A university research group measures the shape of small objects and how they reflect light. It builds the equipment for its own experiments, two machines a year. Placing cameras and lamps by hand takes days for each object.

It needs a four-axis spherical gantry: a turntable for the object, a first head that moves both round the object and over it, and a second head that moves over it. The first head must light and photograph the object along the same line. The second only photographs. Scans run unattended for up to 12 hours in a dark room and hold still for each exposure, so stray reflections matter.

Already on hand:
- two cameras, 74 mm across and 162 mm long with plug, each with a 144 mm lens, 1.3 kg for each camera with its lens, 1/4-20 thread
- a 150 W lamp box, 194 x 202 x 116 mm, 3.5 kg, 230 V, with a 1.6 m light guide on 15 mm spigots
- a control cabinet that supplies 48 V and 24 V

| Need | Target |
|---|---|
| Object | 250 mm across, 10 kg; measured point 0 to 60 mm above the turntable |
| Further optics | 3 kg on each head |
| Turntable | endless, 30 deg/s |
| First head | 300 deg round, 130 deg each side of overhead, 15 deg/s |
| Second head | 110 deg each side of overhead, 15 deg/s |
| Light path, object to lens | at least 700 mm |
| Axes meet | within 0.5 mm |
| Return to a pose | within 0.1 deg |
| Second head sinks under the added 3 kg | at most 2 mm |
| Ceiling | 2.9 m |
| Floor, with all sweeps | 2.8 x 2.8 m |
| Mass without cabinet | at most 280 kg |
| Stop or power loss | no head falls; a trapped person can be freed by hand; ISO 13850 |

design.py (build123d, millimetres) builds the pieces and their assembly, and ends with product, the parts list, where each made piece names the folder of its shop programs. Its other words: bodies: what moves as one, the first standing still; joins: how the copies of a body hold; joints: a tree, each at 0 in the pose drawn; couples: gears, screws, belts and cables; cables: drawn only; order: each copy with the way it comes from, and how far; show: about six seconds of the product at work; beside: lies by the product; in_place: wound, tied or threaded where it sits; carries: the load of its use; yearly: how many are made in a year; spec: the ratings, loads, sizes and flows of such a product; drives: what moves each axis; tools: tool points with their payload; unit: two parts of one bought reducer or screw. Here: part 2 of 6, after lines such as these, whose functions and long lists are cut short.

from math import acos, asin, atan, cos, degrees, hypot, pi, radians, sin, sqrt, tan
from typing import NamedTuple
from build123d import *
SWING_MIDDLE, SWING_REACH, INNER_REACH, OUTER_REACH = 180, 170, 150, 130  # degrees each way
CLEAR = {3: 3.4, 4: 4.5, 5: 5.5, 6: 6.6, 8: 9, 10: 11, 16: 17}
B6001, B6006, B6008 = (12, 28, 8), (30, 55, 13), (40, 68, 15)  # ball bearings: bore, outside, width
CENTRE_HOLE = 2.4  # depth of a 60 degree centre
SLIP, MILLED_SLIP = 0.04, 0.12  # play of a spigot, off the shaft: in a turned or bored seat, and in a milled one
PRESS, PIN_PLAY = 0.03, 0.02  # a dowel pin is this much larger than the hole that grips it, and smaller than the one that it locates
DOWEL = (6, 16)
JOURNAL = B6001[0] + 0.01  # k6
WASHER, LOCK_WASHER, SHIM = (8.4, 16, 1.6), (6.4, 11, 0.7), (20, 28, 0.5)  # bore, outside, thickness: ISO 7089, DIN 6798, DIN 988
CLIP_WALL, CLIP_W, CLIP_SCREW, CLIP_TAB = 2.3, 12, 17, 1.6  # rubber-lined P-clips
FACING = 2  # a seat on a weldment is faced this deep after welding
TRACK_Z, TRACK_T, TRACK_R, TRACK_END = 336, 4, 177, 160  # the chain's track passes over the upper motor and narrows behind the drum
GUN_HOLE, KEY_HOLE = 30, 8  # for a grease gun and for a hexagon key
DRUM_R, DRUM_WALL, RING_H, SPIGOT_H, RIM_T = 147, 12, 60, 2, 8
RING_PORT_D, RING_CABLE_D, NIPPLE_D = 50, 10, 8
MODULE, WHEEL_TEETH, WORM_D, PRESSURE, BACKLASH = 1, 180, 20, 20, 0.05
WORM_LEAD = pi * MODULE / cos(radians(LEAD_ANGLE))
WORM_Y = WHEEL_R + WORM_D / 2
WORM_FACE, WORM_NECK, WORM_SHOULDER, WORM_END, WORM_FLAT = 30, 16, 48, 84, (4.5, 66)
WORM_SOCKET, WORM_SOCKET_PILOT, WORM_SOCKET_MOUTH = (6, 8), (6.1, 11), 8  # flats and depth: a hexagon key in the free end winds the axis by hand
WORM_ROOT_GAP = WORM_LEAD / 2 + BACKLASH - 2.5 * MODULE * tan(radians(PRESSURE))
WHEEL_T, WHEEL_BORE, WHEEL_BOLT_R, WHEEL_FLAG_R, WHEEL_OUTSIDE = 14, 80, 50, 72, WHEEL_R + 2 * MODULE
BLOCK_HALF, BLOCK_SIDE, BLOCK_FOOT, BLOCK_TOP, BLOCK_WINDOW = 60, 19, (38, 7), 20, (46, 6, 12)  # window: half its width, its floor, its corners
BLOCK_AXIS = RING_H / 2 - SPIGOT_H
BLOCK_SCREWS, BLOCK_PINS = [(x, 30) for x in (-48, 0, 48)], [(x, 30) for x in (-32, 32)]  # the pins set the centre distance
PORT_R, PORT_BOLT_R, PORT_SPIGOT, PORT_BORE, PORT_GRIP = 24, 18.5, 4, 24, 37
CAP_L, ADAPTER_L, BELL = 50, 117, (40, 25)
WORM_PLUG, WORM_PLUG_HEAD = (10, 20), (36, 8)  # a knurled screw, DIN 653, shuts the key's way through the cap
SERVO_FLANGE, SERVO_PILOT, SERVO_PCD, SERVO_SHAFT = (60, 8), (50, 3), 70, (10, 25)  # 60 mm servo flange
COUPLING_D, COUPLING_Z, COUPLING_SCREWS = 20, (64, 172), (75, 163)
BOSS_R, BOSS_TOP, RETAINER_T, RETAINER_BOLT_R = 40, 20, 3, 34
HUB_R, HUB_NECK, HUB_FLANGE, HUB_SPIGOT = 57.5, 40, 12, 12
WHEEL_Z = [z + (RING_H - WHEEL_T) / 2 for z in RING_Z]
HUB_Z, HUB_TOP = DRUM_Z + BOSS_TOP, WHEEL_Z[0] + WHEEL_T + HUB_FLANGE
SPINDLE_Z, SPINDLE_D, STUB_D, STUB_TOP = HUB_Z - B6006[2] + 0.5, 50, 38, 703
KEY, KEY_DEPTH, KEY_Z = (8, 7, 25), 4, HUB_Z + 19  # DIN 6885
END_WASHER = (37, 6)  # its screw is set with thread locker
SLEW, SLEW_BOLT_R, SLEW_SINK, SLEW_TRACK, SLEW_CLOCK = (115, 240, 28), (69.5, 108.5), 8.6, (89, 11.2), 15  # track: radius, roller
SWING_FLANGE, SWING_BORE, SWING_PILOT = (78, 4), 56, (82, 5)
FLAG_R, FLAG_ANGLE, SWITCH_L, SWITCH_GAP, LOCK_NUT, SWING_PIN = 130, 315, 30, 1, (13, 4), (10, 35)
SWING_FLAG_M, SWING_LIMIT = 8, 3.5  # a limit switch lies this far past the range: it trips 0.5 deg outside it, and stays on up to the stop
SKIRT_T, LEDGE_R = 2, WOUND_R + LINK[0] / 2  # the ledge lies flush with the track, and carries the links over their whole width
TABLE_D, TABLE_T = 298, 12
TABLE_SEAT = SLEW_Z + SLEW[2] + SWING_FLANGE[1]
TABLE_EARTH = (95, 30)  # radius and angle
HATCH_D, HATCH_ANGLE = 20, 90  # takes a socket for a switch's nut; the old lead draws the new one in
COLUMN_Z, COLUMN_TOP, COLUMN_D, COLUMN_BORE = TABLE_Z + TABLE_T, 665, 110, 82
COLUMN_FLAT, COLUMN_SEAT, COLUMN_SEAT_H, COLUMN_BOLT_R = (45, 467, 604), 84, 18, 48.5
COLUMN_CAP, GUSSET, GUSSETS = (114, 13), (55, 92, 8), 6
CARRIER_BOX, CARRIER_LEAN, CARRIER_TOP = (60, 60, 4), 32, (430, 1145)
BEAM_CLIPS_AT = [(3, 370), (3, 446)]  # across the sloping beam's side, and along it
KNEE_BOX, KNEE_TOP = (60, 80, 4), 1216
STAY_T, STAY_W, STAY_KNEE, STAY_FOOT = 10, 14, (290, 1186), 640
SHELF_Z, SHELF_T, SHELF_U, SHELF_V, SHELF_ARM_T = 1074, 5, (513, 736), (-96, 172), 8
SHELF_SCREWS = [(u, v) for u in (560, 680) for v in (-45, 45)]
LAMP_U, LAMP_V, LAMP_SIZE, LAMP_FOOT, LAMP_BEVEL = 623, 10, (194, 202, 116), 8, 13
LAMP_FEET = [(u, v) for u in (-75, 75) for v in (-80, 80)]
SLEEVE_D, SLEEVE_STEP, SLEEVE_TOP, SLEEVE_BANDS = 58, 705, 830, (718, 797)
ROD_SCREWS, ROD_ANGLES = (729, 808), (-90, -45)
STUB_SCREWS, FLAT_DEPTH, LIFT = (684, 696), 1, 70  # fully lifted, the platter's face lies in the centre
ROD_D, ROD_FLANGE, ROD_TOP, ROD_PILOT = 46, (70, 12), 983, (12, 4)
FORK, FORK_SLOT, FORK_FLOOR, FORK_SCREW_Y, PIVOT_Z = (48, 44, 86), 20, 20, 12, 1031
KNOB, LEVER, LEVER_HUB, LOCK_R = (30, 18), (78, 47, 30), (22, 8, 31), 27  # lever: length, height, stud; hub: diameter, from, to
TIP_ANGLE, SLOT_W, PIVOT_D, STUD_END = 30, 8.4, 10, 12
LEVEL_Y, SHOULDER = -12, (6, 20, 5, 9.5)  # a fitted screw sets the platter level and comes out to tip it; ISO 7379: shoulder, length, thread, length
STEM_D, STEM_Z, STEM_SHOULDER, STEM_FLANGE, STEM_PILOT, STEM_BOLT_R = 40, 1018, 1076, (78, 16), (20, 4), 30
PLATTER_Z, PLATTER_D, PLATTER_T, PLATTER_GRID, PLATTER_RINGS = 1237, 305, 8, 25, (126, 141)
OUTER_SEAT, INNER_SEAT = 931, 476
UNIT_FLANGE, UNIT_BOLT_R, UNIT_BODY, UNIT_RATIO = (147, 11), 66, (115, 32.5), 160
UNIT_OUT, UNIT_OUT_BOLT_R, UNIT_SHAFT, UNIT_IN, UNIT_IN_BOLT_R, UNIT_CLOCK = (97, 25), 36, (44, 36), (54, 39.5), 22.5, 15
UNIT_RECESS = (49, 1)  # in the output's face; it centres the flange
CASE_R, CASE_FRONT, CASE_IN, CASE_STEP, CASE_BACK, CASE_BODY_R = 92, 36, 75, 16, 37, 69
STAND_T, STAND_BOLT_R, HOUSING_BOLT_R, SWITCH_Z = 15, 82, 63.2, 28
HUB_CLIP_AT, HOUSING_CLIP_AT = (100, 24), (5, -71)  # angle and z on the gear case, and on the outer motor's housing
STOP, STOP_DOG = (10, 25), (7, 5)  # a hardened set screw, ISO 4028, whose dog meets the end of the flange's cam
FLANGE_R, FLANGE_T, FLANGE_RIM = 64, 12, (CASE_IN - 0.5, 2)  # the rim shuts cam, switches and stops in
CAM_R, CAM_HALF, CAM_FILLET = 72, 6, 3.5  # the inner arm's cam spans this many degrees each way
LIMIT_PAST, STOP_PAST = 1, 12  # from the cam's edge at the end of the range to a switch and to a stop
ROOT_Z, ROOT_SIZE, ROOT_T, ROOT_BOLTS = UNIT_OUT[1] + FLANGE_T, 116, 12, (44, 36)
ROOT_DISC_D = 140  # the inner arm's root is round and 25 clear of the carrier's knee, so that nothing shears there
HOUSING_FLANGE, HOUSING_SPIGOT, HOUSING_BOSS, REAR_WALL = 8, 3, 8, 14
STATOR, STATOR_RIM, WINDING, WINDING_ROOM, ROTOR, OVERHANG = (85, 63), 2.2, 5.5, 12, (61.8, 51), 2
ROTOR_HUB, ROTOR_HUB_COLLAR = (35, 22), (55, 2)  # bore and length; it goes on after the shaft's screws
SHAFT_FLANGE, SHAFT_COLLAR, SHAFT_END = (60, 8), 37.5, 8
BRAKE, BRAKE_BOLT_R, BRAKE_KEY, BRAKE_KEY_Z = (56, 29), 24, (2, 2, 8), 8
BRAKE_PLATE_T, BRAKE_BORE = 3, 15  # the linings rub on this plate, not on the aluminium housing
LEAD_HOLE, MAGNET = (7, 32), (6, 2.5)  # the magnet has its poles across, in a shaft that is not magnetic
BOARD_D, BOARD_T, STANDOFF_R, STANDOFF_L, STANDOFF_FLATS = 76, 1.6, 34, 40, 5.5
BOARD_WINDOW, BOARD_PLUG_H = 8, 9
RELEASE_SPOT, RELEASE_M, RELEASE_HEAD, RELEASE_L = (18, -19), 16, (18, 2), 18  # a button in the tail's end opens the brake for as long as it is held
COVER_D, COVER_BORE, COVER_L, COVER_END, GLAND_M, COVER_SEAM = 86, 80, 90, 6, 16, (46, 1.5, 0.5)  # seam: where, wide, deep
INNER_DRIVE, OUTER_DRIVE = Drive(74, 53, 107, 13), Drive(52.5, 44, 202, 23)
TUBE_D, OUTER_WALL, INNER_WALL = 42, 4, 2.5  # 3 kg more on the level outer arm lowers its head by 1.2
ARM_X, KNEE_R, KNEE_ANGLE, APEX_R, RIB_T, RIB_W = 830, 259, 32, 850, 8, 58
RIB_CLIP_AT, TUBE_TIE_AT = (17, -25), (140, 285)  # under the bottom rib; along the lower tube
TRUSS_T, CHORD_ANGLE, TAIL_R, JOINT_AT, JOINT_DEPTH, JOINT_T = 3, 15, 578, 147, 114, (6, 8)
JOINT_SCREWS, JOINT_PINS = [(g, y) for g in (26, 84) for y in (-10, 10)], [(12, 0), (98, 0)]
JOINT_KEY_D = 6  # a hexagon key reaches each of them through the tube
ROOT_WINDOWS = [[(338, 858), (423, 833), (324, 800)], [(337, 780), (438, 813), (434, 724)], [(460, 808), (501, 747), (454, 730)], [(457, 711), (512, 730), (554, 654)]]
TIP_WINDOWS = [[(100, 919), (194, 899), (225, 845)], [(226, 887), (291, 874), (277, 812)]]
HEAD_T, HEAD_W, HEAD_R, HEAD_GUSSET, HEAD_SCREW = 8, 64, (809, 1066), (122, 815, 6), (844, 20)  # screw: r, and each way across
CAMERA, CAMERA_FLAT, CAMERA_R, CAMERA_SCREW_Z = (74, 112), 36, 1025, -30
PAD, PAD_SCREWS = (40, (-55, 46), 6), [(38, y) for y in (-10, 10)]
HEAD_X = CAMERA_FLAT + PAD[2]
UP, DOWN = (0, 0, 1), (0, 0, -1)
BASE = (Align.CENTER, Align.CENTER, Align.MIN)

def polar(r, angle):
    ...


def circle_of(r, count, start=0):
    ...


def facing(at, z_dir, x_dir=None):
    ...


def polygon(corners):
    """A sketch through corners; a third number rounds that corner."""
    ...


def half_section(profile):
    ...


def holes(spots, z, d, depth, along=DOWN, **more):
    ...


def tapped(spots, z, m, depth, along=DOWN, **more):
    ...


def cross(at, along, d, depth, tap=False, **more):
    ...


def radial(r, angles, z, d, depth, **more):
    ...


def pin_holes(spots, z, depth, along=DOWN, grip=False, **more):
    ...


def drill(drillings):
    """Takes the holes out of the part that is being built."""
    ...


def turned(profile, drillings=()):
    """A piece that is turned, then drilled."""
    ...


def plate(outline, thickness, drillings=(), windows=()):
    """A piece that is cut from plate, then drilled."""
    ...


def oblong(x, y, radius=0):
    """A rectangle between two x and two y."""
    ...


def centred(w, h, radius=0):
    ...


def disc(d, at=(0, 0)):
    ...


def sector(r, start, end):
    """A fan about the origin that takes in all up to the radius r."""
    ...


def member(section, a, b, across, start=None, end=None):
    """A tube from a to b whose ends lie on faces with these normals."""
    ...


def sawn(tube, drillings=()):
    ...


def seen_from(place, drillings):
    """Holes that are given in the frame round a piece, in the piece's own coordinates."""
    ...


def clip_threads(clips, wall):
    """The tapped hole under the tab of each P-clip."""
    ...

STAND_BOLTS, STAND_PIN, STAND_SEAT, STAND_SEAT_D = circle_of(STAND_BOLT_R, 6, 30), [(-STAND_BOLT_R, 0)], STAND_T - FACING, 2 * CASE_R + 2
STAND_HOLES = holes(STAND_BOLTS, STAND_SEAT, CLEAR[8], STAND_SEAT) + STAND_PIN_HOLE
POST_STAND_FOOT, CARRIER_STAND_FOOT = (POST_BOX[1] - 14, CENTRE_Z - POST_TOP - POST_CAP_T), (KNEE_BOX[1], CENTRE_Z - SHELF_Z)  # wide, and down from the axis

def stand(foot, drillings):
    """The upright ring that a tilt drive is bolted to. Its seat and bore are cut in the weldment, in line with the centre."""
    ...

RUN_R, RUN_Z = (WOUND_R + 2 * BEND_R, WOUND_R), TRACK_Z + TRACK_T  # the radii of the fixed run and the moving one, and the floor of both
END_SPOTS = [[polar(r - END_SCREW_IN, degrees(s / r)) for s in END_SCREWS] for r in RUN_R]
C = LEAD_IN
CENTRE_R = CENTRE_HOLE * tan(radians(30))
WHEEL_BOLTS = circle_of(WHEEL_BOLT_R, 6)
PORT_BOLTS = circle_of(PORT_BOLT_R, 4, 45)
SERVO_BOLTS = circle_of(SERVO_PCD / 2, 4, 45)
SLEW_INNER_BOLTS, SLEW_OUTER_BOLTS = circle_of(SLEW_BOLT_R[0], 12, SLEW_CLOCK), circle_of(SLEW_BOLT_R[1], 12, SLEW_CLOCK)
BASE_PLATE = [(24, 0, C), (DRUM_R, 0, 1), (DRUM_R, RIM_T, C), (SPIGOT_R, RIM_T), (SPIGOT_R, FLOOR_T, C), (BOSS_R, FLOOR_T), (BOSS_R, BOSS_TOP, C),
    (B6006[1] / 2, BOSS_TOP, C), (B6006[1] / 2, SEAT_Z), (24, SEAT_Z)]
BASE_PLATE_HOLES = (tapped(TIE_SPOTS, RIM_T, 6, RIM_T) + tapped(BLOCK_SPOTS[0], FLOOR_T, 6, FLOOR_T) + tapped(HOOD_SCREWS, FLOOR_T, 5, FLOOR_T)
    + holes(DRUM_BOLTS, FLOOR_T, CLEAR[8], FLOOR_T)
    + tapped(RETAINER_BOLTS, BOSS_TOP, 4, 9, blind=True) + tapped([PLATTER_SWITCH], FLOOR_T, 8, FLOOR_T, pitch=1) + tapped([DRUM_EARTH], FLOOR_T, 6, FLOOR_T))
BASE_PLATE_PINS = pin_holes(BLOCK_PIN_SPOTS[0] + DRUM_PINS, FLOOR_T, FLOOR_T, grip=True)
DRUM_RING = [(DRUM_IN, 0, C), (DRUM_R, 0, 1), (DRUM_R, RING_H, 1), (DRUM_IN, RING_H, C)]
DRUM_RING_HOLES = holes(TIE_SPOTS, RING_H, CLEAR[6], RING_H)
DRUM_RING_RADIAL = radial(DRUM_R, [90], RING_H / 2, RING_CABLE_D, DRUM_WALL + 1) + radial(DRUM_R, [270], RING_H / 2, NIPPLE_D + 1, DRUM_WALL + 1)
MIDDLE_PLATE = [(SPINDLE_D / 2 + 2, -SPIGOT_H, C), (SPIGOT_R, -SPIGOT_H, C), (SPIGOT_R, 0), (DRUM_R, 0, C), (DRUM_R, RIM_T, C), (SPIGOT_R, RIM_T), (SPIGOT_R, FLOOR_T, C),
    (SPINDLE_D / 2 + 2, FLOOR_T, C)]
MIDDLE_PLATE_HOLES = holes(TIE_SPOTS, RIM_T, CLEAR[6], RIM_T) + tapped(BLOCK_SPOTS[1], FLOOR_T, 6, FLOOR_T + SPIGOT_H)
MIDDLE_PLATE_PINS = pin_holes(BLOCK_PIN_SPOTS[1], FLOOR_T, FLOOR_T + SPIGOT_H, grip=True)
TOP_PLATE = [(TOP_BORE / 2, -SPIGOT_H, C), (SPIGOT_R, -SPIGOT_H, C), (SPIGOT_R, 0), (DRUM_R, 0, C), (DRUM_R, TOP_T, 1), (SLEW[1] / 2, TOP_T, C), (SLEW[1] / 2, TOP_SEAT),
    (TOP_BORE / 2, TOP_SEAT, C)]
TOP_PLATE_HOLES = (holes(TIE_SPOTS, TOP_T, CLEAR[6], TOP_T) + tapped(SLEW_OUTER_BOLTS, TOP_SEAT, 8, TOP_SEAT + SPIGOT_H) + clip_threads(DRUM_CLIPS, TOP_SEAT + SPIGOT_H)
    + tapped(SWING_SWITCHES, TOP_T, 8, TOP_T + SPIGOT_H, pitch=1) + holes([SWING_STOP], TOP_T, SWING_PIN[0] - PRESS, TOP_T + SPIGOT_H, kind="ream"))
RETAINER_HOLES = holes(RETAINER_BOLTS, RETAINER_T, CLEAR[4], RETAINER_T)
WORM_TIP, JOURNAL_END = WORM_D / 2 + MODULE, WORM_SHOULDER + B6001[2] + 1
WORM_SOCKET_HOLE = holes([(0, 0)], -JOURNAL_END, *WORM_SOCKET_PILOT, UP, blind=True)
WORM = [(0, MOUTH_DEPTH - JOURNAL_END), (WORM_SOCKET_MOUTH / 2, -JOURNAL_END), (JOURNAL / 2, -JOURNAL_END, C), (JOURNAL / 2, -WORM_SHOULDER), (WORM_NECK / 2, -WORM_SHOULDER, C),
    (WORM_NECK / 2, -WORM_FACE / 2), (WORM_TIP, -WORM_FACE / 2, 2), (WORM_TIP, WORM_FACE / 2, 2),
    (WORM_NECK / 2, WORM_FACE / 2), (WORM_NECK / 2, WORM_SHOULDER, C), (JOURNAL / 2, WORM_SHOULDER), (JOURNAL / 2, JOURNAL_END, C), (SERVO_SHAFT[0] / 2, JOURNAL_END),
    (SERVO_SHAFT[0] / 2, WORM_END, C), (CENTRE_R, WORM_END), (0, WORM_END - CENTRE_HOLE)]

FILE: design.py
BLOCK_FOOT_HOLES = holes(BLOCK_SCREWS, BLOCK_FOOT[1] - BLOCK_AXIS, CLEAR[6], BLOCK_FOOT[1]) + pin_holes(BLOCK_PINS, BLOCK_FOOT[1] - BLOCK_AXIS, BLOCK_FOOT[1])
BLOCK_GREASE_HOLE = cross((0, -BLOCK_SIDE, 0), (0, 1, 0), 6, BLOCK_SIDE - B6001[1] / 2 + 0.5, tap=True)
BLOCK_END_HOLES = [[h for y, z in PORT_BOLTS for h in cross((side * BLOCK_HALF, y, z), (-side, 0, 0), 4, 9.5, tap=True, blind=True)] for side in (-1, 1)]


def port_nose(length):
    """The spigot that bears on a worm bearing's outer ring."""
    return [(PORT_BORE / 2, -length), ((B6001[1] - SLIP) / 2, -length, 0.3), ((B6001[1] - SLIP) / 2, 0), (PORT_R, 0, C)]


# Shims under the cap's spigot take up the worm's end play.
WORM_CAP = port_nose(PORT_SPIGOT - SHIM[2]) + [(PORT_R, CAP_L, 1), (0, CAP_L), (0, 0), (PORT_BORE / 2, 0)]
WORM_CAP_HOLES = holes(PORT_BOLTS, CAP_L, CLEAR[4], CAP_L, counterbore=(7.5, CAP_L - PORT_GRIP))
WORM_CAP_THREAD = tapped([(0, 0)], CAP_L, WORM_PLUG[0], WORM_PLUG[1] + 3, blind=True)
WORM_CAP_WAY = holes([(0, 0)], 0, WORM_CAP_THREAD[0].drill, CAP_L - WORM_CAP_THREAD[0].depth, UP)
PILOT_Z = ADAPTER_L - SERVO_PILOT[1] - 0.5
MOTOR_ADAPTER = port_nose(PORT_SPIGOT) + [(PORT_R, ADAPTER_L - BELL[1]), (BELL[0], ADAPTER_L - BELL[1], 4), (BELL[0], ADAPTER_L, C), (SERVO_PILOT[0] / 2, ADAPTER_L, C),
    (SERVO_PILOT[0] / 2, PILOT_Z), (PORT_BORE / 2, PILOT_Z)]
MOTOR_ADAPTER_HOLES = holes(PORT_BOLTS, PILOT_Z, CLEAR[4], PILOT_Z, counterbore=(7.5, PILOT_Z - PORT_GRIP)) + tapped(SERVO_BOLTS, ADAPTER_L, 4, 10, blind=True)
MOTOR_ADAPTER_ACCESS = radial(BELL[0], [90], COUPLING_SCREWS[1] - BLOCK_HALF, 6, BELL[0] - PORT_BORE / 2 + 1)

TOP_BEARING_Z, TOP_SEAT_R, FLOAT = COLUMN_TOP - B6008[2], (B6008[0] - 0.01) / 2, 0.5  # the spindle slides in the upper bearing
SPINDLE = [(r, z - SPINDLE_Z, *c) for r, z, *c in [(0, SPINDLE_Z), (B6006[0] / 2, SPINDLE_Z, 1), (B6006[0] / 2, HUB_TOP), (SPINDLE_D / 2, HUB_TOP, 1),
    (SPINDLE_D / 2, TOP_BEARING_Z - FLOAT, 2), (TOP_SEAT_R, TOP_BEARING_Z - FLOAT),
    (TOP_SEAT_R, COLUMN_TOP - 0.5, C), ((STUB_D - SLIP) / 2, COLUMN_TOP - 0.5), ((STUB_D - SLIP) / 2, STUB_TOP, 1), (CENTRE_R, STUB_TOP), (0, STUB_TOP - CENTRE_HOLE)]]
SPINDLE_HOLES = tapped([(0, 0)], 0, 8, 17, UP, blind=True)
STUB_FLAT = (STUB_D / 2 - FLAT_DEPTH, STUB_SCREWS[0] - 8 - SPINDLE_Z, STUB_TOP + 2 - SPINDLE_Z)
HUB_H, WHEEL_SEAT_R = HUB_TOP - HUB_Z, (WHEEL_BORE - SLIP) / 2
SPINDLE_HUB = [(B6006[0] / 2, 0, C), (HUB_NECK / 2, 0, C), (HUB_NECK / 2, HUB_H - HUB_FLANGE - HUB_SPIGOT), (WHEEL_SEAT_R, HUB_H - HUB_FLANGE - HUB_SPIGOT, C),
    (WHEEL_SEAT_R, HUB_H - HUB_FLANGE), (HUB_R, HUB_H - HUB_FLANGE, C), (HUB_R, HUB_H, C), (B6006[0] / 2, HUB_H, 1)]
SPINDLE_HUB_HOLES = tapped(WHEEL_BOLTS, HUB_H, 6, HUB_FLANGE)
HUB_KEYWAY = B6006[0] / 2 + KEY[1] - KEY_DEPTH + 0.3
END_WASHER_HOLES = holes([(0, 0)], END_WASHER[1], CLEAR[8], END_WASHER[1], countersink=18)
SWING_HUB_Z = WHEEL_Z[1] + WHEEL_T
SWING_HUB_H, SLEW_SEAT_R = TABLE_SEAT - SWING_HUB_Z, (SLEW[0] - SLIP) / 2
SWING_HUB = [(SWING_BORE / 2, -HUB_SPIGOT, C), (WHEEL_SEAT_R, -HUB_SPIGOT, C), (WHEEL_SEAT_R, 0), (SLEW_SEAT_R, 0, 1), (SLEW_SEAT_R, SWING_HUB_H - SWING_FLANGE[1]),
    (SWING_FLANGE[0], SWING_HUB_H - SWING_FLANGE[1], C), (SWING_FLANGE[0], SWING_HUB_H, C),
    ((SWING_PILOT[0] - SLIP) / 2, SWING_HUB_H), ((SWING_PILOT[0] - SLIP) / 2, SWING_HUB_H + SWING_PILOT[1], 1), (SWING_BORE / 2, SWING_HUB_H + SWING_PILOT[1], C)]
SWING_HUB_HOLES = holes(SLEW_INNER_BOLTS, SWING_HUB_H, CLEAR[8], SWING_FLANGE[1]) + tapped(WHEEL_BOLTS, 0, 6, 13, UP, blind=True)


def cut_flat(flat, across=60):
    """Mills a flat on the +x side of a round piece: its height over the axis, and its two ends."""
    height, z0, z1 = flat
    with Locations((height, 0, z0)):
        Box(across, 2 * across, z1 - z0, align=(Align.MIN, Align.CENTER, Align.MIN), mode=Mode.SUBTRACT)


def keyway(key, floor, z):
    """The slot for a round-ended key, on the +x side of a shaft."""
    with BuildSketch(Plane((floor, 0, z), x_dir=UP, z_dir=(1, 0, 0))) as slot:
        SlotOverall(key[2], key[0])
    return slot.sketch


def make_base_plate():
    return turned(BASE_PLATE, BASE_PLATE_HOLES + BASE_PLATE_PINS)


def make_drum_ring():
    with BuildPart() as part:
        revolve(half_section(DRUM_RING), Axis.Z)
        with Locations((0, -WORM_Y, RING_H / 2)):
            Cylinder(RING_PORT_D / 2, 2 * DRUM_R, rotation=(0, 90, 0), mode=Mode.SUBTRACT)
        drill(DRUM_RING_HOLES + DRUM_RING_RADIAL)
    return part.part


def make_middle_plate():
    return turned(MIDDLE_PLATE, MIDDLE_PLATE_HOLES + MIDDLE_PLATE_PINS)


def make_top_plate():
    return turned(TOP_PLATE, TOP_PLATE_HOLES)


def make_bearing_retainer():
    return plate(disc(2 * BOSS_R), RETAINER_T, RETAINER_HOLES, [disc(48)])


def make_worm():
    """Single start, right hand; a gap faces +x at z = 0."""
    # The hardened flanks are polished and run in with the wheel, in place of thread grinding
    root, rise = WORM_D / 2 - 1.25 * MODULE, 2.5 * MODULE
    narrow, wide = WORM_ROOT_GAP / 2, WORM_ROOT_GAP / 2 + rise * tan(radians(PRESSURE))
    gap = Face(Wire.make_polygon([(root, 0, -narrow), (root + rise, 0, -wide), (root + rise, 0, wide), (root, 0, narrow)]))
    one_turn = Solid.sweep(gap, Edge.make_helix(WORM_LEAD, WORM_LEAD, WORM_D / 2), is_frenet=True)
    turns = int(WORM_FACE / 2 / WORM_LEAD) + 2
    with BuildPart() as part:
        revolve(half_section(WORM), Axis.Z)
        for k in range(-turns, turns):
            add(one_turn.moved(Pos(0, 0, k * WORM_LEAD)), mode=Mode.SUBTRACT)
        with Locations((0, WORM_FLAT[0], WORM_FLAT[1])):
            Box(WORM_D, WORM_D, WORM_END, align=(Align.CENTER, Align.MIN, Align.MIN), mode=Mode.SUBTRACT)
        drill(WORM_SOCKET_HOLE)
        hexagon(WORM_SOCKET[0] + SLIP, -JOURNAL_END, WORM_SOCKET[1] - JOURNAL_END, Mode.SUBTRACT)
    return part.part


def block_outline(front):
    return oblong((-BLOCK_HALF, BLOCK_HALF), (-BLOCK_SIDE, front))


def block_body(spare=0):
    """The part that stands over the foot, with its window for the wheel."""
    x, (half, floor, radius) = BLOCK_HALF + spare, BLOCK_WINDOW
    right = [(x, -BLOCK_SIDE - spare), (x, BLOCK_SIDE), (half, BLOCK_SIDE), (half, floor, radius)]
    return polygon(right + [(-u, *rest) for u, *rest in reversed(right)])


def make_worm_block():
    """The origin lies on the worm's axis, which runs along x; the wheel is toward +y."""
    with BuildPart() as part:
        extrude(Pos(0, 0, -BLOCK_AXIS) * block_outline(BLOCK_FOOT[0]), BLOCK_FOOT[1], dir=UP)
        extrude(Pos(0, 0, -BLOCK_AXIS) * block_body(), BLOCK_AXIS + BLOCK_TOP, dir=UP)
        Cylinder(B6001[1] / 2, 2 * BLOCK_HALF, rotation=(0, 90, 0), mode=Mode.SUBTRACT)
        drill(BLOCK_FOOT_HOLES + BLOCK_GREASE_HOLE + BLOCK_END_HOLES[0] + BLOCK_END_HOLES[1])
    return part.part


def make_worm_cap():
    return turned(WORM_CAP, WORM_CAP_HOLES + WORM_CAP_THREAD + WORM_CAP_WAY)


def make_motor_adapter():
    return turned(MOTOR_ADAPTER, MOTOR_ADAPTER_HOLES + MOTOR_ADAPTER_ACCESS)


def make_spindle():
    with BuildPart() as part:
        revolve(half_section(SPINDLE), Axis.Z)
        cut_flat(STUB_FLAT)
        extrude(keyway(KEY, B6006[0] / 2 - KEY_DEPTH, KEY_Z - SPINDLE_Z), KEY[1], mode=Mode.SUBTRACT)
        drill(SPINDLE_HOLES)
    return part.part


def make_spindle_hub():
    with BuildPart() as part:
        revolve(half_section(SPINDLE_HUB), Axis.Z)
        extrude(oblong((0, HUB_KEYWAY), (-KEY[0] / 2, KEY[0] / 2)), HUB_H, dir=UP, mode=Mode.SUBTRACT)
        drill(SPINDLE_HUB_HOLES)
    return part.part


def make_end_washer():
    return plate(disc(END_WASHER[0]), END_WASHER[1], END_WASHER_HOLES)


def make_swing_hub():
    return turned(SWING_HUB, SWING_HUB_HOLES)


# ================================================================ carrier
def beam_z(u):
    return CARRIER_TOP[1] - (CARRIER_TOP[0] - u) / tan(radians(CARRIER_LEAN))


def beam_back(z):
    """The point at this height on the sloping beam's upper face."""
    return CARRIER_TOP[0] - (CARRIER_TOP[1] - z) * tan(radians(CARRIER_LEAN)) - CARRIER_BOX[1] / 2 / cos(radians(CARRIER_LEAN)), z


CARRIER_BEAM = member(CARRIER_BOX, (COLUMN_FLAT[0], 0, beam_z(COLUMN_FLAT[0])), (CARRIER_TOP[0], 0, CARRIER_TOP[1]), (0, 1, 0), (1, 0, 0), (1, 0, 0))
COVERED_BOLTS = [SLEW_INNER_BOLTS[0], SLEW_INNER_BOLTS[-1]]  # the beam stands over these two; a key reaches them through it
BEAM_CLIPS = [facing((CARRIER_BOX[0] / 2, *spot), (1, 0, 0), (0, 1, 0)) for spot in BEAM_CLIPS_AT]
CARRIER_BEAM_HOLES = clip_threads(BEAM_CLIPS, CARRIER_BOX[2]) + seen_from(CARRIER_BEAM.place, [h for (u, v) in COVERED_BOLTS for way in (1, -1)
    for h in holes([(u, v)], beam_z(u) + way * (CARRIER_BOX[1] / 2 / sin(radians(CARRIER_LEAN)) + 8), KEY_HOLE, 24, (0, 0, -way))])
KNEE_U = CARRIER_TOP[0] + KNEE_BOX[0] / 2
CARRIER_KNEE = member(KNEE_BOX, (KNEE_U, 0, SHELF_Z), (KNEE_U, 0, KNEE_TOP), (1, 0, 0))
TABLE_SEAT_D, HATCH = 2 * SWING_FLANGE[0] + 2, polar(FLAG_R, HATCH_ANGLE)
TABLE_BOLT_HOLES = holes(SLEW_INNER_BOLTS, FACING, CLEAR[8], TABLE_T - FACING, UP)
TABLE_HOLES = tapped([polar(FLAG_R, FLAG_ANGLE)], TABLE_T, SWING_FLAG_M, TABLE_T) + tapped([polar(*TABLE_EARTH)], TABLE_T, 6, TABLE_T)
SKIRT_H, LEDGE_HOLES = COLUMN_Z - RUN_Z, tapped(END_SPOTS[1], TRACK_T, 4, TRACK_T)
COLUMN_H, COLUMN_BOLTS = COLUMN_TOP - COLUMN_Z, circle_of(COLUMN_BOLT_R, 6, 30)
COLUMN = [(COLUMN_BORE / 2, 0), (COLUMN_D / 2, 0), (COLUMN_D / 2, COLUMN_H), (COLUMN_SEAT / 2, COLUMN_H, C), (COLUMN_SEAT / 2, COLUMN_H - COLUMN_SEAT_H),
    (COLUMN_BORE / 2, COLUMN_H - COLUMN_SEAT_H)]
COLUMN_HOLES = tapped(COLUMN_BOLTS, COLUMN_H, 5, 10, blind=True)
COLUMN_PAD = (COLUMN_FLAT[0], COLUMN_FLAT[1] - COLUMN_Z, COLUMN_FLAT[2] - COLUMN_Z)
CAP_SPIGOT_R, CAP_SEAT_R = (COLUMN_SEAT - SLIP) / 2, (B6008[1] - 0.04) / 2
COLUMN_CAP_PROFILE = [(CAP_SEAT_R, -B6008[2], C), (CAP_SPIGOT_R, -B6008[2], C), (CAP_SPIGOT_R, 0), (COLUMN_CAP[0] / 2, 0, C), (COLUMN_CAP[0] / 2, COLUMN_CAP[1], 2),
    (SLEEVE_D / 2 + 1, COLUMN_CAP[1], C), (SLEEVE_D / 2 + 1, 0), (CAP_SEAT_R, 0)]
COLUMN_CAP_HOLES = holes(COLUMN_BOLTS, COLUMN_CAP[1], CLEAR[5], COLUMN_CAP[1], counterbore=(10, 5))
SHELF_ARM_HOLES = tapped(SHELF_SCREWS, SHELF_ARM_T, 6, SHELF_ARM_T)
LAMP_SCREWS = [(LAMP_U + u, LAMP_V + v) for u, v in LAMP_FEET]
SHELF_HOLES = holes(SHELF_SCREWS, SHELF_T, CLEAR[6], SHELF_T) + holes(LAMP_SCREWS, SHELF_T, CLEAR[4], SHELF_T)


def mirrored(half):
    """Corners on the +y side, then their mirror images."""
    return half + [(x, -y, *radius) for x, y, *radius in reversed(half)]


def make_table():
    """Its seat and pilot are cut in the weldment, in line with the column's seat, so that A1 and A2 have one axis."""
    bore, seat = SWING_PILOT[0] / 2, TABLE_SEAT_D / 2
    with BuildPart() as part:
        extrude(disc(TABLE_D), TABLE_T, dir=UP)
        extrude(disc(HATCH_D, HATCH), TABLE_T, dir=UP, mode=Mode.SUBTRACT)
        revolve(half_section([(0, 0), (seat, 0), (seat, FACING), (bore, FACING, C), (bore, TABLE_T), (0, TABLE_T)]), Axis.Z, mode=Mode.SUBTRACT)
        drill(TABLE_BOLT_HOLES + TABLE_HOLES)
    return part.part


def make_table_skirt():
    """The chain winds on it, and it shuts the gap under the table."""
    return turned(stepped((TABLE_D + 2 * SKIRT_T, SKIRT_H), bore=TABLE_D))


def make_chain_ledge():
    return plate(disc(2 * LEDGE_R), TRACK_T, LEDGE_HOLES, [disc(TABLE_D)])


def make_column():
    with BuildPart() as part:
        revolve(half_section(COLUMN), Axis.Z)
        cut_flat(COLUMN_PAD)
        drill(COLUMN_HOLES)
    return part.part


def make_column_gusset():
    base, height, land = GUSSET
    return plate(polygon([(0, 0), (base, 0), (base, land), (land, height), (0, height)]), GUSSET[2])


def make_column_cap():
    return turned(COLUMN_CAP_PROFILE, COLUMN_CAP_HOLES)


def make_carrier_beam():
    return sawn(CARRIER_BEAM, CARRIER_BEAM_HOLES)


def make_carrier_knee():
    return sawn(CARRIER_KNEE)


def make_carrier_stand():
    return stand(CARRIER_STAND_FOOT, STAND_HOLES)


def make_stay():
    """A slim bar beside the sloping beam; its two feet lie on the beam's upper face."""
    (knee_u, knee_z), foot = STAY_KNEE, beam_back(STAY_FOOT)
    lean = atan((knee_u - foot[0]) / (knee_z - foot[1]))
    wide = STAY_W / cos(lean)
    heel = beam_back(STAY_FOOT + wide / (tan(radians(CARRIER_LEAN)) - tan(lean)))
    toe_z = STAY_FOOT + 20
    toe = (foot[0] + (toe_z - STAY_FOOT) * tan(lean), toe_z)
    inside = (knee_u + wide - STAY_W * tan(lean), knee_z - STAY_W, 10)
    return plate(polygon([toe, beam_back(toe_z), heel, inside, beam_back(knee_z - STAY_W), beam_back(knee_z), (knee_u, knee_z, 10 + STAY_W)]), STAY_T)


def make_shelf_arm():
    return plate(polygon(mirrored([(CARRIER_TOP[0] - 6, 48, 6), (SHELF_U[0], 48, 20), (SHELF_U[0] + 30, 62, 20), (SHELF_U[1] - 35, 62, 12)])), SHELF_ARM_T,
        SHELF_ARM_HOLES)


def make_shelf():
    return plate(oblong(SHELF_U, SHELF_V, 14), SHELF_T, SHELF_HOLES)


# ================================================================ pedestal
SLEEVE_H, SLEEVE_FLOOR = SLEEVE_TOP - COLUMN_TOP, SLEEVE_STEP - COLUMN_TOP
SLEEVE = [(STUB_D / 2, 0, C), (23.5, 0, C), (23.5, 3), (SLEEVE_D / 2, 3, C), (SLEEVE_D / 2, SLEEVE_H, 2), (ROD_D / 2, SLEEVE_H, C), (ROD_D / 2, SLEEVE_FLOOR),
    (STUB_D / 2, SLEEVE_FLOOR)]
SLEEVE_GROOVES = [(z - COLUMN_TOP, 2, 1) for z in SLEEVE_BANDS]  # where, wide, deep
SLEEVE_HOLES = [h for zs, angles, d in ((STUB_SCREWS, [0], STUB_D), (ROD_SCREWS, ROD_ANGLES, ROD_D)) for z in zs
    for h in radial(SLEEVE_D / 2, angles, z - COLUMN_TOP, 6, (SLEEVE_D - d) / 2 + 0.5, tap=True)]
ROD_H, FORK_SCREWS, ROD_PILOT_R = ROD_TOP - SLEEVE_STEP, [(0, -FORK_SCREW_Y), (0, FORK_SCREW_Y)], (ROD_PILOT[0] - SLIP) / 2
ROD = [(0, 0), ((ROD_D - SLIP) / 2, 0, 1), ((ROD_D - SLIP) / 2, ROD_H - ROD_FLANGE[1]), (ROD_FLANGE[0] / 2, ROD_H - ROD_FLANGE[1], 1),
    (ROD_FLANGE[0] / 2, ROD_H, 1), (ROD_PILOT_R, ROD_H), (ROD_PILOT_R, ROD_H + ROD_PILOT[1], C), (0, ROD_H + ROD_PILOT[1])]
ROD_HOLES = tapped(FORK_SCREWS, ROD_H, 6, 14, blind=True)
# The flats pass under the upper screws for the whole lift; 55 of the rod then stay in the sleeve.
ROD_FLAT = (ROD_D / 2 - FLAT_DEPTH, ROD_SCREWS[1] - LIFT - 15 - SLEEVE_STEP, ROD_SCREWS[1] + 6 - SLEEVE_STEP)
LOCK_Z = PIVOT_Z + LOCK_R
FORK_FOOT_HOLES = holes(FORK_SCREWS, FORK_FLOOR + 3, CLEAR[6], FORK_FLOOR + 3, counterbore=(11, 10))
CHEEK_T = (FORK[0] - FORK_SLOT) / 2
FORK_FITS = (cross((FORK[0] / 2, 0, PIVOT_Z - ROD_TOP), (-1, 0, 0), PIVOT_D, FORK[0], kind="ream")
    + cross((-FORK[0] / 2, LEVEL_Y, LOCK_Z - ROD_TOP), (1, 0, 0), SHOULDER[0], CHEEK_T, kind="ream")
    + holes([(0, 0)], 0, ROD_PILOT[0], ROD_PILOT[1] + 1, UP, kind="ream", blind=True))
STUD_HALF, STUD_R = FORK[0] / 2 - 0.5, (PIVOT_D - PIN_PLAY) / 2
STUD_TIP = FORK[0] / 2 + STUD_END
STUD = [(0, -STUD_TIP), (4, -STUD_TIP, 0.8), (4, -STUD_HALF), (STUD_R, -STUD_HALF, 0.3), (STUD_R, STUD_HALF, 0.3), (4, STUD_HALF), (4, STUD_TIP, 0.8), (0, STUD_TIP)]
STUD_RELIEFS = [(z, 2.5, 0.9) for z in (STUD_HALF, -STUD_HALF - 2.5)]  # where, wide, deep
STEM_H, STEM_BOLTS = PLATTER_Z - STEM_Z, circle_of(STEM_BOLT_R, 4, 45)
STEM = [(0, 0), (STEM_D / 2, 0, 2), (STEM_D / 2, STEM_H - STEM_FLANGE[1]), (STEM_FLANGE[0] / 2, STEM_H - STEM_FLANGE[1], 2), (STEM_FLANGE[0] / 2, STEM_H, C),
    ((STEM_PILOT[0] - SLIP) / 2, STEM_H), ((STEM_PILOT[0] - SLIP) / 2, STEM_H + STEM_PILOT[1], C), (0, STEM_H + STEM_PILOT[1])]

TONGUE = ((FORK_SLOT - SLIP) / 2, 0, STEM_SHOULDER - STEM_Z)
STEM_HOLES = tapped(STEM_BOLTS, STEM_H, 5, STEM_FLANGE[1])
LEVEL_SEAT = SHOULDER[1] - CHEEK_T + 0.5
TONGUE_HOLES = (cross((TONGUE[0], 0, PIVOT_Z - STEM_Z), (-1, 0, 0), PIVOT_D, 2 * TONGUE[0], kind="ream")
    + cross((TONGUE[0], 0, LOCK_Z - STEM_Z), (-1, 0, 0), 8, 2 * TONGUE[0], tap=True)
    + cross((-TONGUE[0], LEVEL_Y, LOCK_Z - STEM_Z), (1, 0, 0), SHOULDER[0], LEVEL_SEAT, kind="ream", blind=True)
    + cross((TONGUE[0], LEVEL_Y, LOCK_Z - STEM_Z), (-1, 0, 0), SHOULDER[2], 2 * TONGUE[0] - LEVEL_SEAT, tap=True))
GRID = [(i * PLATTER_GRID, j * PLATTER_GRID) for i in range(-4, 5) for j in range(-4, 5) if 1.9 < hypot(i, j) < 4.5]
PLATTER_HOLES = tapped(GRID, PLATTER_T, 6, PLATTER_T) + holes(STEM_BOLTS, PLATTER_T, CLEAR[5], PLATTER_T, countersink=11.4) + holes([(0, 0)], PLATTER_T, STEM_PILOT[0],
    PLATTER_T, kind="ream")
PLATTER_RIM_HOLES = holes([spot for r in PLATTER_RINGS for spot in circle_of(r, 48)], PLATTER_T, 5, PLATTER_T)


def cut_grooves(d, grooves):
    for z, wide, deep in grooves:
        revolve(Plane.XZ * oblong((d / 2 - deep, d), (z, z + wide)), Axis.Z, mode=Mode.SUBTRACT)


def make_pedestal_sleeve():
    with BuildPart() as part:
        revolve(half_section(SLEEVE), Axis.Z)
        cut_grooves(SLEEVE_D, SLEEVE_GROOVES)
        drill(SLEEVE_HOLES)
    return part.part


def make_pedestal_rod():
    with BuildPart() as part:
        revolve(half_section(ROD), Axis.Z)
        with Locations(*[Rot(0, 0, angle) for angle in ROD_ANGLES]):
            cut_flat(ROD_FLAT)
        drill(ROD_HOLES)
    return part.part


def fork_outline():
    x, z, slot = FORK[0] / 2, FORK[2], FORK_SLOT / 2
    return Plane.XZ * polygon([(-x, 0), (x, 0), (x, z, 3), (slot, z, 1), (slot, FORK_FLOOR, 8.5), (-slot, FORK_FLOOR, 8.5), (-slot, z, 1), (-x, z, 3)])


def fork_slot():
    """The lever's stud runs in it; its ends stop the platter."""
    with BuildSketch(Plane.YZ.offset(FORK[0] / 2)) as slot:
        with BuildLine(mode=Mode.PRIVATE):
            arc = CenterArc((0, PIVOT_Z - ROD_TOP), LOCK_R, 90 - TIP_ANGLE, 2 * TIP_ANGLE)
        SlotArc(arc, SLOT_W)
    return slot.sketch


def make_knuckle_fork():
    with BuildPart() as part:
        extrude(fork_outline(), FORK[1] / 2, both=True)
        extrude(fork_slot(), CHEEK_T + 1, dir=(-1, 0, 0), mode=Mode.SUBTRACT)
        drill(FORK_FOOT_HOLES + FORK_FITS)
    return part.part


def make_knuckle_stud():
    with BuildPart() as part:
        revolve(half_section(STUD), Axis.Z)
        cut_grooves(8, STUD_RELIEFS)
    return part.part


def make_platter_stem():
    with BuildPart() as part:
        revolve(half_section(STEM), Axis.Z)
        with PolarLocations(0, 2):
            cut_flat(TONGUE)
        drill(STEM_HOLES + TONGUE_HOLES)
    return part.part


def make_platter():
    return plate(disc(PLATTER_D), PLATTER_T, PLATTER_HOLES + PLATTER_RIM_HOLES)


# ================================================================ tilt drives, inside
UNIT_BOLTS, UNIT_OUT_BOLTS, UNIT_IN_BOLTS = circle_of(UNIT_BOLT_R, 12), circle_of(UNIT_OUT_BOLT_R, 12, UNIT_CLOCK), circle_of(UNIT_IN_BOLT_R, 6)
HOUSING_BOLTS, BRAKE_BOLTS, STANDOFFS = circle_of(HOUSING_BOLT_R, 6, 15), circle_of(BRAKE_BOLT_R, 3), circle_of(STANDOFF_R, 3, 30)
ROOT_SCREWS = [(a * ROOT_BOLTS[0], b * ROOT_BOLTS[1]) for b in (1, -1) for a in (1, -1)]
DOWELS = [(ROOT_BOLTS[0], 0), (-ROOT_BOLTS[0], 0)]
# One case serves both arms. Each flange has one cam, which lies under the home switch when the arm is upright; the outer arm's is
# wider and so ends its travel sooner. Home is the cam's leading edge. A limit switch stays covered until the cam meets its stop.
HOME, COVER_ANGLES = 180, (60, 180, 300)
CAM_HALVES = (CAM_HALF, CAM_HALF + INNER_REACH - OUTER_REACH)
SWITCH_ANGLES = [HOME + side * (INNER_REACH + CAM_HALF + LIMIT_PAST) for side in (-1, 0, 1)]
STOP_ANGLES = [HOME + side * (INNER_REACH + CAM_HALF + STOP_PAST) for side in (-1, 1)]
CASE_PILOT_R = CASE_BODY_R - MILLED_SLIP / 2
GEAR_CASE = [(UNIT_BODY[0] / 2, -CASE_BACK, C), (CASE_PILOT_R, -CASE_BACK, 1), (CASE_PILOT_R, -CASE_STEP), (CASE_R, -CASE_STEP, 1), (CASE_R, CASE_FRONT, 2),
    (CASE_IN, CASE_FRONT, C), (CASE_IN, 0), (UNIT_BODY[0] / 2, 0, 1)]
GEAR_CASE_HOLES = (tapped(UNIT_BOLTS, 0, 5, 10, blind=True) + tapped(HOUSING_BOLTS, -CASE_BACK, 5, 10, UP, blind=True)
    + tapped(STAND_BOLTS, -CASE_STEP, 8, 17, UP, blind=True) + pin_holes(STAND_PIN, -CASE_STEP, DOWEL[1] / 2 + 1, UP, grip=True, blind=True))
GEAR_CASE_RADIAL = (radial(CASE_R, SWITCH_ANGLES, SWITCH_Z, 8, CASE_R - CASE_IN + 0.5, tap=True, pitch=1)
    + radial(CASE_R, STOP_ANGLES, SWITCH_Z, STOP[0], CASE_R - CASE_IN + 0.5, tap=True)
    + radial(CASE_R, HUB_CLIP_AT[:1], HUB_CLIP_AT[1] - CLIP_SCREW, 4, 7, tap=True, blind=True))
HUB_CLIP, HOUSING_CLIP = [facing((*polar(r, angle), z), (*polar(1, angle), 0), DOWN) for r, (angle, z) in ((CASE_R, HUB_CLIP_AT), (OUTER_DRIVE.radius, HOUSING_CLIP_AT))]
FLANGE_BORE_R, FLANGE_PILOT_R, RIM_Z = UNIT_SHAFT[0] / 2 + 0.5, (UNIT_RECESS[0] - SLIP) / 2, ROOT_Z - FLANGE_RIM[1]
FLANGE_PILOT_Z = UNIT_OUT[1] - UNIT_RECESS[1] + 0.1
FLANGE_BLANK = [(FLANGE_BORE_R, FLANGE_PILOT_Z), (FLANGE_PILOT_R, FLANGE_PILOT_Z, 0.2), (FLANGE_PILOT_R, UNIT_OUT[1]), (CAM_R, UNIT_OUT[1]), (CAM_R, RIM_Z),
    (FLANGE_RIM[0], RIM_Z, 0.3), (FLANGE_RIM[0], ROOT_Z, C), (FLANGE_BORE_R, ROOT_Z, C)]
FLANGE_HOLES = (holes(UNIT_OUT_BOLTS, ROOT_Z, CLEAR[5], FLANGE_T, counterbore=(9.5, 6)) + tapped(ROOT_SCREWS, ROOT_Z, 8, FLANGE_T)
    + pin_holes(DOWELS, ROOT_Z, FLANGE_T, grip=True))
ROOT_PLATE_HOLES = holes(ROOT_SCREWS, ROOT_T, CLEAR[8], ROOT_T) + pin_holes(DOWELS, ROOT_T, ROOT_T)
COVER_TOP = COVER_L - HOUSING_BOSS
TAIL_COVER = [(COVER_BORE / 2, -HOUSING_BOSS, C), (COVER_D / 2, -HOUSING_BOSS, C), (COVER_D / 2, COVER_TOP, 3), (0, COVER_TOP), (0, COVER_TOP - COVER_END),
    (COVER_BORE / 2, COVER_TOP - COVER_END)]
TAIL_COVER_HOLES = (cross((0, 0, COVER_TOP), DOWN, GLAND_M, COVER_END, tap=True, pitch=1.5) + holes([RELEASE_SPOT], COVER_TOP, RELEASE_M + 0.2, COVER_END)
    + radial(COVER_D / 2, COVER_ANGLES, -HOUSING_BOSS / 2, CLEAR[3], (COVER_D - COVER_BORE) / 2 + 0.2))
SHAFT_TIP, BEARING_PLAY = STANDOFF_L - 2.5, 0.5  # the magnet lies 1.3 from the chip under the board
BOARD_HOLE = 3.2


def stack_back(drive):
    return REAR_WALL + WINDING_ROOM - drive.rear


def housing_profile(drive):
    nose, flange, rear = HOUSING_SPIGOT - CASE_BACK, -CASE_BACK - HOUSING_FLANGE, -drive.rear
    spigot, boss, seat, mouth = (UNIT_BODY[0] - SLIP) / 2, (COVER_BORE - SLIP) / 2, (STATOR[0] + 0.05) / 2, stack_back(drive) + drive.stack + 4
    collar = [(drive.radius, -CASE_BACK, 1)] if drive.radius > CASE_BODY_R else [(drive.radius, flange), (CASE_BODY_R, flange, 1), (CASE_BODY_R, -CASE_BACK, C)]
    return [(B6001[1] / 2, rear, C), (boss, rear, C), (boss, rear + HOUSING_BOSS), (drive.radius, rear + HOUSING_BOSS, 4), *collar, (spigot, -CASE_BACK),
        (spigot, nose, C), (drive.room, nose, C), (drive.room, mouth),
        (seat, mouth, 1), (seat, stack_back(drive)), (STATOR[0] / 2 - STATOR_RIM + 1, stack_back(drive)), (STATOR[0] / 2 - STATOR_RIM + 1, rear + REAR_WALL),
        (12, rear + REAR_WALL), (12, rear + B6001[2] + 2 * BEARING_PLAY), (B6001[1] / 2, rear + B6001[2] + 2 * BEARING_PLAY)]


def housing_holes(drive):
    rear, flange = -drive.rear, -CASE_BACK - HOUSING_FLANGE
    if drive.radius > CASE_BODY_R:
        bolts = holes(HOUSING_BOLTS, rear + HOUSING_BOSS, CLEAR[5], -CASE_BACK - rear - HOUSING_BOSS, UP, counterbore=(10, flange - rear - HOUSING_BOSS))
    else:
        bolts = holes(HOUSING_BOLTS, flange, CLEAR[5], HOUSING_FLANGE, UP)
    return bolts + tapped([(-x, y) for x, y in BRAKE_BOLTS + STANDOFFS], rear, 3, 9, UP, blind=True) + holes([(0, LEAD_HOLE[1])], rear, LEAD_HOLE[0], REAR_WALL, UP)


def housing_radial(drive):
    clip = clip_threads([HOUSING_CLIP], drive.radius - drive.room + 0.5) if drive is OUTER_DRIVE else []
    return radial((COVER_BORE - SLIP) / 2, [180 - a for a in COVER_ANGLES], HOUSING_BOSS / 2 - drive.rear, 3, 6, tap=True, blind=True) + clip


def hub_front(drive):
    return stack_back(drive) + drive.stack + OVERHANG + ROTOR_HUB_COLLAR[1]


def shaft_profile(drive):
    face, front = -UNIT_IN[1], hub_front(drive)
    back, journal, tip = face - SHAFT_FLANGE[1], B6001[2] + BEARING_PLAY - drive.rear, -drive.rear - SHAFT_TIP
    seat, end, nest, heel = (ROTOR_HUB[0] - 0.05) / 2, (SHAFT_END - 0.02) / 2, (UNIT_IN[0] + 0.02) / 2, front - ROTOR_HUB_COLLAR[1] - ROTOR_HUB[1]
    return [(0, tip), (end, tip, 0.3), (end, journal - B6001[2]), (JOURNAL / 2, journal - B6001[2], 0.3), (JOURNAL / 2, journal), (8, journal, C), (8, heel),
        (seat, heel, C), (seat, front),
        (SHAFT_COLLAR / 2, front), (SHAFT_COLLAR / 2, back), (SHAFT_FLANGE[0] / 2, back, C), (SHAFT_FLANGE[0] / 2, face + 2.5, C), (nest, face + 2.5, C),
        (nest, face), (0, face)]


ROTOR_SEAT_R, ROTOR_HUB_END = (ROTOR[1] - 0.03) / 2, -ROTOR_HUB_COLLAR[1] - ROTOR_HUB[1]
ROTOR_HUB_PROFILE = [(ROTOR_HUB[0] / 2, ROTOR_HUB_END, 0.3), (ROTOR_SEAT_R, ROTOR_HUB_END, C), (ROTOR_SEAT_R, -ROTOR_HUB_COLLAR[1]),
    (ROTOR_HUB_COLLAR[0] / 2, -ROTOR_HUB_COLLAR[1]), (ROTOR_HUB_COLLAR[0] / 2, 0, 0.3), (ROTOR_HUB[0] / 2, 0, 0.3)]
BRAKE_PLATE_HOLES = holes(BRAKE_BOLTS, BRAKE_PLATE_T, CLEAR[3], BRAKE_PLATE_T)
SHAFT_FLANGE_HOLES = holes(UNIT_IN_BOLTS, -UNIT_IN[1], CLEAR[4], SHAFT_FLANGE[1])
BRAKE_KEY_FLOOR = SHAFT_END / 2 - 1.2  # DIN 6885


def make_gear_case():
    return turned(GEAR_CASE, GEAR_CASE_HOLES + GEAR_CASE_RADIAL)


def cam_outline(half):
    with BuildSketch() as outline:
        Circle(CAM_R)
        add(sector(CAM_R, HOME - half, HOME + half), mode=Mode.INTERSECT)
        Circle(FLANGE_R)
        fillet([outline.vertices().sort_by_distance((*polar(FLANGE_R, HOME + side * half), 0))[0] for side in (-1, 1)], CAM_FILLET)
    return outline.sketch


def output_flange(half):
    with BuildPart() as part:
        revolve(half_section(FLANGE_BLANK), Axis.Z)
        extrude(disc(2 * CASE_IN) - cam_outline(half), RIM_Z, dir=UP, mode=Mode.SUBTRACT)
        drill(FLANGE_HOLES)
    return part.part


def make_output_flange():
    return output_flange(CAM_HALVES[0])


def make_outer_flange():
    return output_flange(CAM_HALVES[1])


def motor_housing(drive):
    return turned(housing_profile(drive), housing_holes(drive) + housing_radial(drive))


def make_inner_motor_housing():
    return motor_housing(INNER_DRIVE)


def make_outer_motor_housing():
    return motor_housing(OUTER_DRIVE)


def rotor_shaft(drive):
    with BuildPart() as part:
        revolve(half_section(shaft_profile(drive)), Axis.Z)
        extrude(keyway(BRAKE_KEY, BRAKE_KEY_FLOOR, -drive.rear - BRAKE_KEY_Z), BRAKE_KEY[1], mode=Mode.SUBTRACT)
        with Locations((0, 0, -drive.rear - SHAFT_TIP)):
            Cylinder((MAGNET[0] + 0.05) / 2, MAGNET[1], align=BASE, mode=Mode.SUBTRACT)
        drill(SHAFT_FLANGE_HOLES)
    return part.part


def make_inner_rotor_shaft():
    return rotor_shaft(INNER_DRIVE)


def make_outer_rotor_shaft():
    return rotor_shaft(OUTER_DRIVE)


def make_rotor_hub():
    return turned(ROTOR_HUB_PROFILE)


def make_brake_plate():
    return plate(disc(BRAKE[0]), BRAKE_PLATE_T, BRAKE_PLATE_HOLES, [disc(BRAKE_BORE)])


def make_tail_cover():
    with BuildPart() as part:
        revolve(half_section(TAIL_COVER), Axis.Z)
        cut_grooves(COVER_D, [COVER_SEAM])
        drill(TAIL_COVER_HOLES)
    return part.part


def make_encoder_board():
    return plate(disc(BOARD_D), BOARD_T, holes(STANDOFFS, BOARD_T, BOARD_HOLE, BOARD_T), [disc(BOARD_WINDOW, (0, LEAD_HOLE[1]))])


def make_root_plate():
    return plate(centred(ROOT_SIZE, ROOT_SIZE, 4), ROOT_T, ROOT_PLATE_HOLES)


def make_root_disc():
    return plate(disc(ROOT_DISC_D), ROOT_T, ROOT_PLATE_HOLES)


# ================================================================ outer arm
TUBE = (TUBE_D, OUTER_WALL)
ROOT_X, RIB_R = OUTER_SEAT - ROOT_Z - ROOT_T, ROOT_SIZE / 2 - RIB_T
ALONG, DEEP = Vector(polar(1, 180 - CHORD_ANGLE)), Vector(polar(1, 270 - CHORD_ANGLE))  # along the top chord to the head, and down from it
SLANT = Vector(polar(1, 90 + KNEE_ANGLE))


def on_tube(r):
    return Vector(ARM_X - (r - KNEE_R) * tan(radians(KNEE_ANGLE)), r)


def chord(along, deep=0):
    return on_tube(APEX_R) + ALONG * along + DEEP * deep


TAIL = on_tube(TAIL_R) + Vector(4, 0)
KEEL = (chord(JOINT_AT, JOINT_DEPTH) - TAIL).normalized()  # along the bottom chord
HEAD_BACK = HEAD_X + HEAD_T
ROOT_END, TIP_START = JOINT_AT - JOINT_T[0], JOINT_AT + JOINT_T[1]
TIP_END = (on_tube(APEX_R).X - HEAD_BACK) / cos(radians(CHORD_ANGLE))


def keel_at(along):
    return TAIL + KEEL * ((chord(along) - TAIL).dot(ALONG) / KEEL.dot(ALONG))


def keel_x(x):
    return TAIL + KEEL * ((x - TAIL.X) / KEEL.X)


def corner(point, *radius):
    return point.X, point.Y, *radius


KNEE_CUT = tuple(SLANT + Vector(0, 1))
LOWER_TUBE = member(TUBE, (ARM_X, -RIB_R, 0), on_tube(KNEE_R), (1, 0, 0), None, KNEE_CUT)
UPPER_TUBE = member(TUBE, on_tube(KNEE_R), on_tube(APEX_R) + SLANT * (TRUSS_T / SLANT.dot(DEEP)), polar(1, KNEE_ANGLE), KNEE_CUT, tuple(DEEP))
TUBE_BACK = Vector(polar(1, KNEE_ANGLE))


def key_way(deep, y, side):
    """A hole through one wall of the upper tube, in line with a screw of the truss."""
    along = (side * (TUBE_D / 2 + 2) - deep * DEEP.dot(TUBE_BACK)) / ALONG.dot(TUBE_BACK)
    return cross(tuple(chord(along, deep) + Vector(0, 0, y)), tuple(ALONG * side), JOINT_KEY_D, 24)


UPPER_TUBE_HOLES = seen_from(UPPER_TUBE.place, [h for spot in JOINT_SCREWS for side in (1, -1) for h in key_way(*spot, side)])
RIB_CLIP = facing((*RIB_CLIP_AT, 0), DOWN, (1, 0, 0))
BOTTOM_RIB_HOLES = clip_threads([RIB_CLIP], RIB_T)
ROOT_FLANGE_HOLES = holes(JOINT_SCREWS, JOINT_T[0], CLEAR[5], JOINT_T[0]) + pin_holes(JOINT_PINS, JOINT_T[0], JOINT_T[0], grip=True)
TIP_FLANGE_HOLES = tapped(JOINT_SCREWS, JOINT_T[1], 5, JOINT_T[1]) + pin_holes(JOINT_PINS, JOINT_T[1], JOINT_T[1])
TRIPOD_CLEAR = 6.8
PAD_HOLES = holes([(CAMERA_SCREW_Z, 0)], PAD[2], TRIPOD_CLEAR, PAD[2]) + tapped(PAD_SCREWS, PAD[2], 4, PAD[2])
CAMERA_HOLES = holes([(CAMERA_SCREW_Z, 0)], HEAD_T, TRIPOD_CLEAR, HEAD_T) + holes(PAD_SCREWS, HEAD_T, CLEAR[4], HEAD_T)
HEAD_SCREWS = [(CAMERA_R - HEAD_SCREW[0], side * HEAD_SCREW[1]) for side in (-1, 1)]
HEAD_PLATE_HOLES = CAMERA_HOLES + tapped(HEAD_SCREWS, HEAD_T, 4, HEAD_T)
STRIP_GAP = 1
TOP_STRIP_L, KEEL_STRIP_L = TIP_END - TIP_START - STRIP_GAP, (keel_x(HEAD_BACK) - keel_at(TIP_START)).length - STRIP_GAP


def windows(triangles):
    return [polygon([(*point, 4) for point in triangle]) for triangle in triangles]


def make_lower_tube():
    return sawn(LOWER_TUBE)


def make_upper_tube():
    return sawn(UPPER_TUBE, UPPER_TUBE_HOLES)


def make_top_rib():
    with BuildSketch() as outline:
        add(polygon(mirrored([(0, RIB_W / 2), (ROOT_X - ARM_X, ROOT_SIZE / 2 - 4)])))
        Circle(TUBE_D / 2 + 0.2, mode=Mode.SUBTRACT)
    return plate(outline.sketch, RIB_T)


def make_bottom_rib():
    return plate(polygon(mirrored([(-TUBE_D / 2 - 3, RIB_W / 2 - 10, 14), (ROOT_X - ARM_X, ROOT_SIZE / 2 - 4)])), RIB_T, BOTTOM_RIB_HOLES, [disc(10)])


def make_root_truss_side():
    return plate(polygon([corner(chord(-4), 12), corner(chord(ROOT_END)), corner(keel_at(ROOT_END)), corner(TAIL, 3)]), TRUSS_T, windows=windows(ROOT_WINDOWS))


def make_root_top_strip():
    return plate(polygon(mirrored([(-38, TUBE_D / 2, 16), (ROOT_END, TUBE_D / 2)])), TRUSS_T)


def joint_flange(thickness, drillings):
    half = TUBE_D / 2 + TRUSS_T + 1
    return plate(oblong((0, JOINT_DEPTH), (-half, half), 2), thickness, drillings)


def make_root_truss_flange():
    return joint_flange(JOINT_T[0], ROOT_FLANGE_HOLES)


def make_tip_truss_flange():
    return joint_flange(JOINT_T[1], TIP_FLANGE_HOLES)


def make_tip_truss_side():
    return plate(polygon([corner(chord(TIP_START)), corner(chord(TIP_END)), corner(keel_x(HEAD_BACK)), corner(keel_at(TIP_START))]), TRUSS_T,
        windows=windows(TIP_WINDOWS))


def make_tip_top_strip():
    return plate(oblong((0, TOP_STRIP_L), (-TUBE_D / 2, TUBE_D / 2)), TRUSS_T)


def make_tip_bottom_strip():
    return plate(oblong((0, KEEL_STRIP_L), (-TUBE_D / 2, TUBE_D / 2)), TRUSS_T)


def make_head_plate():
    return plate(oblong((CAMERA_R - HEAD_R[1], CAMERA_R - HEAD_R[0]), (-HEAD_W / 2, HEAD_W / 2), 5), HEAD_T, HEAD_PLATE_HOLES)
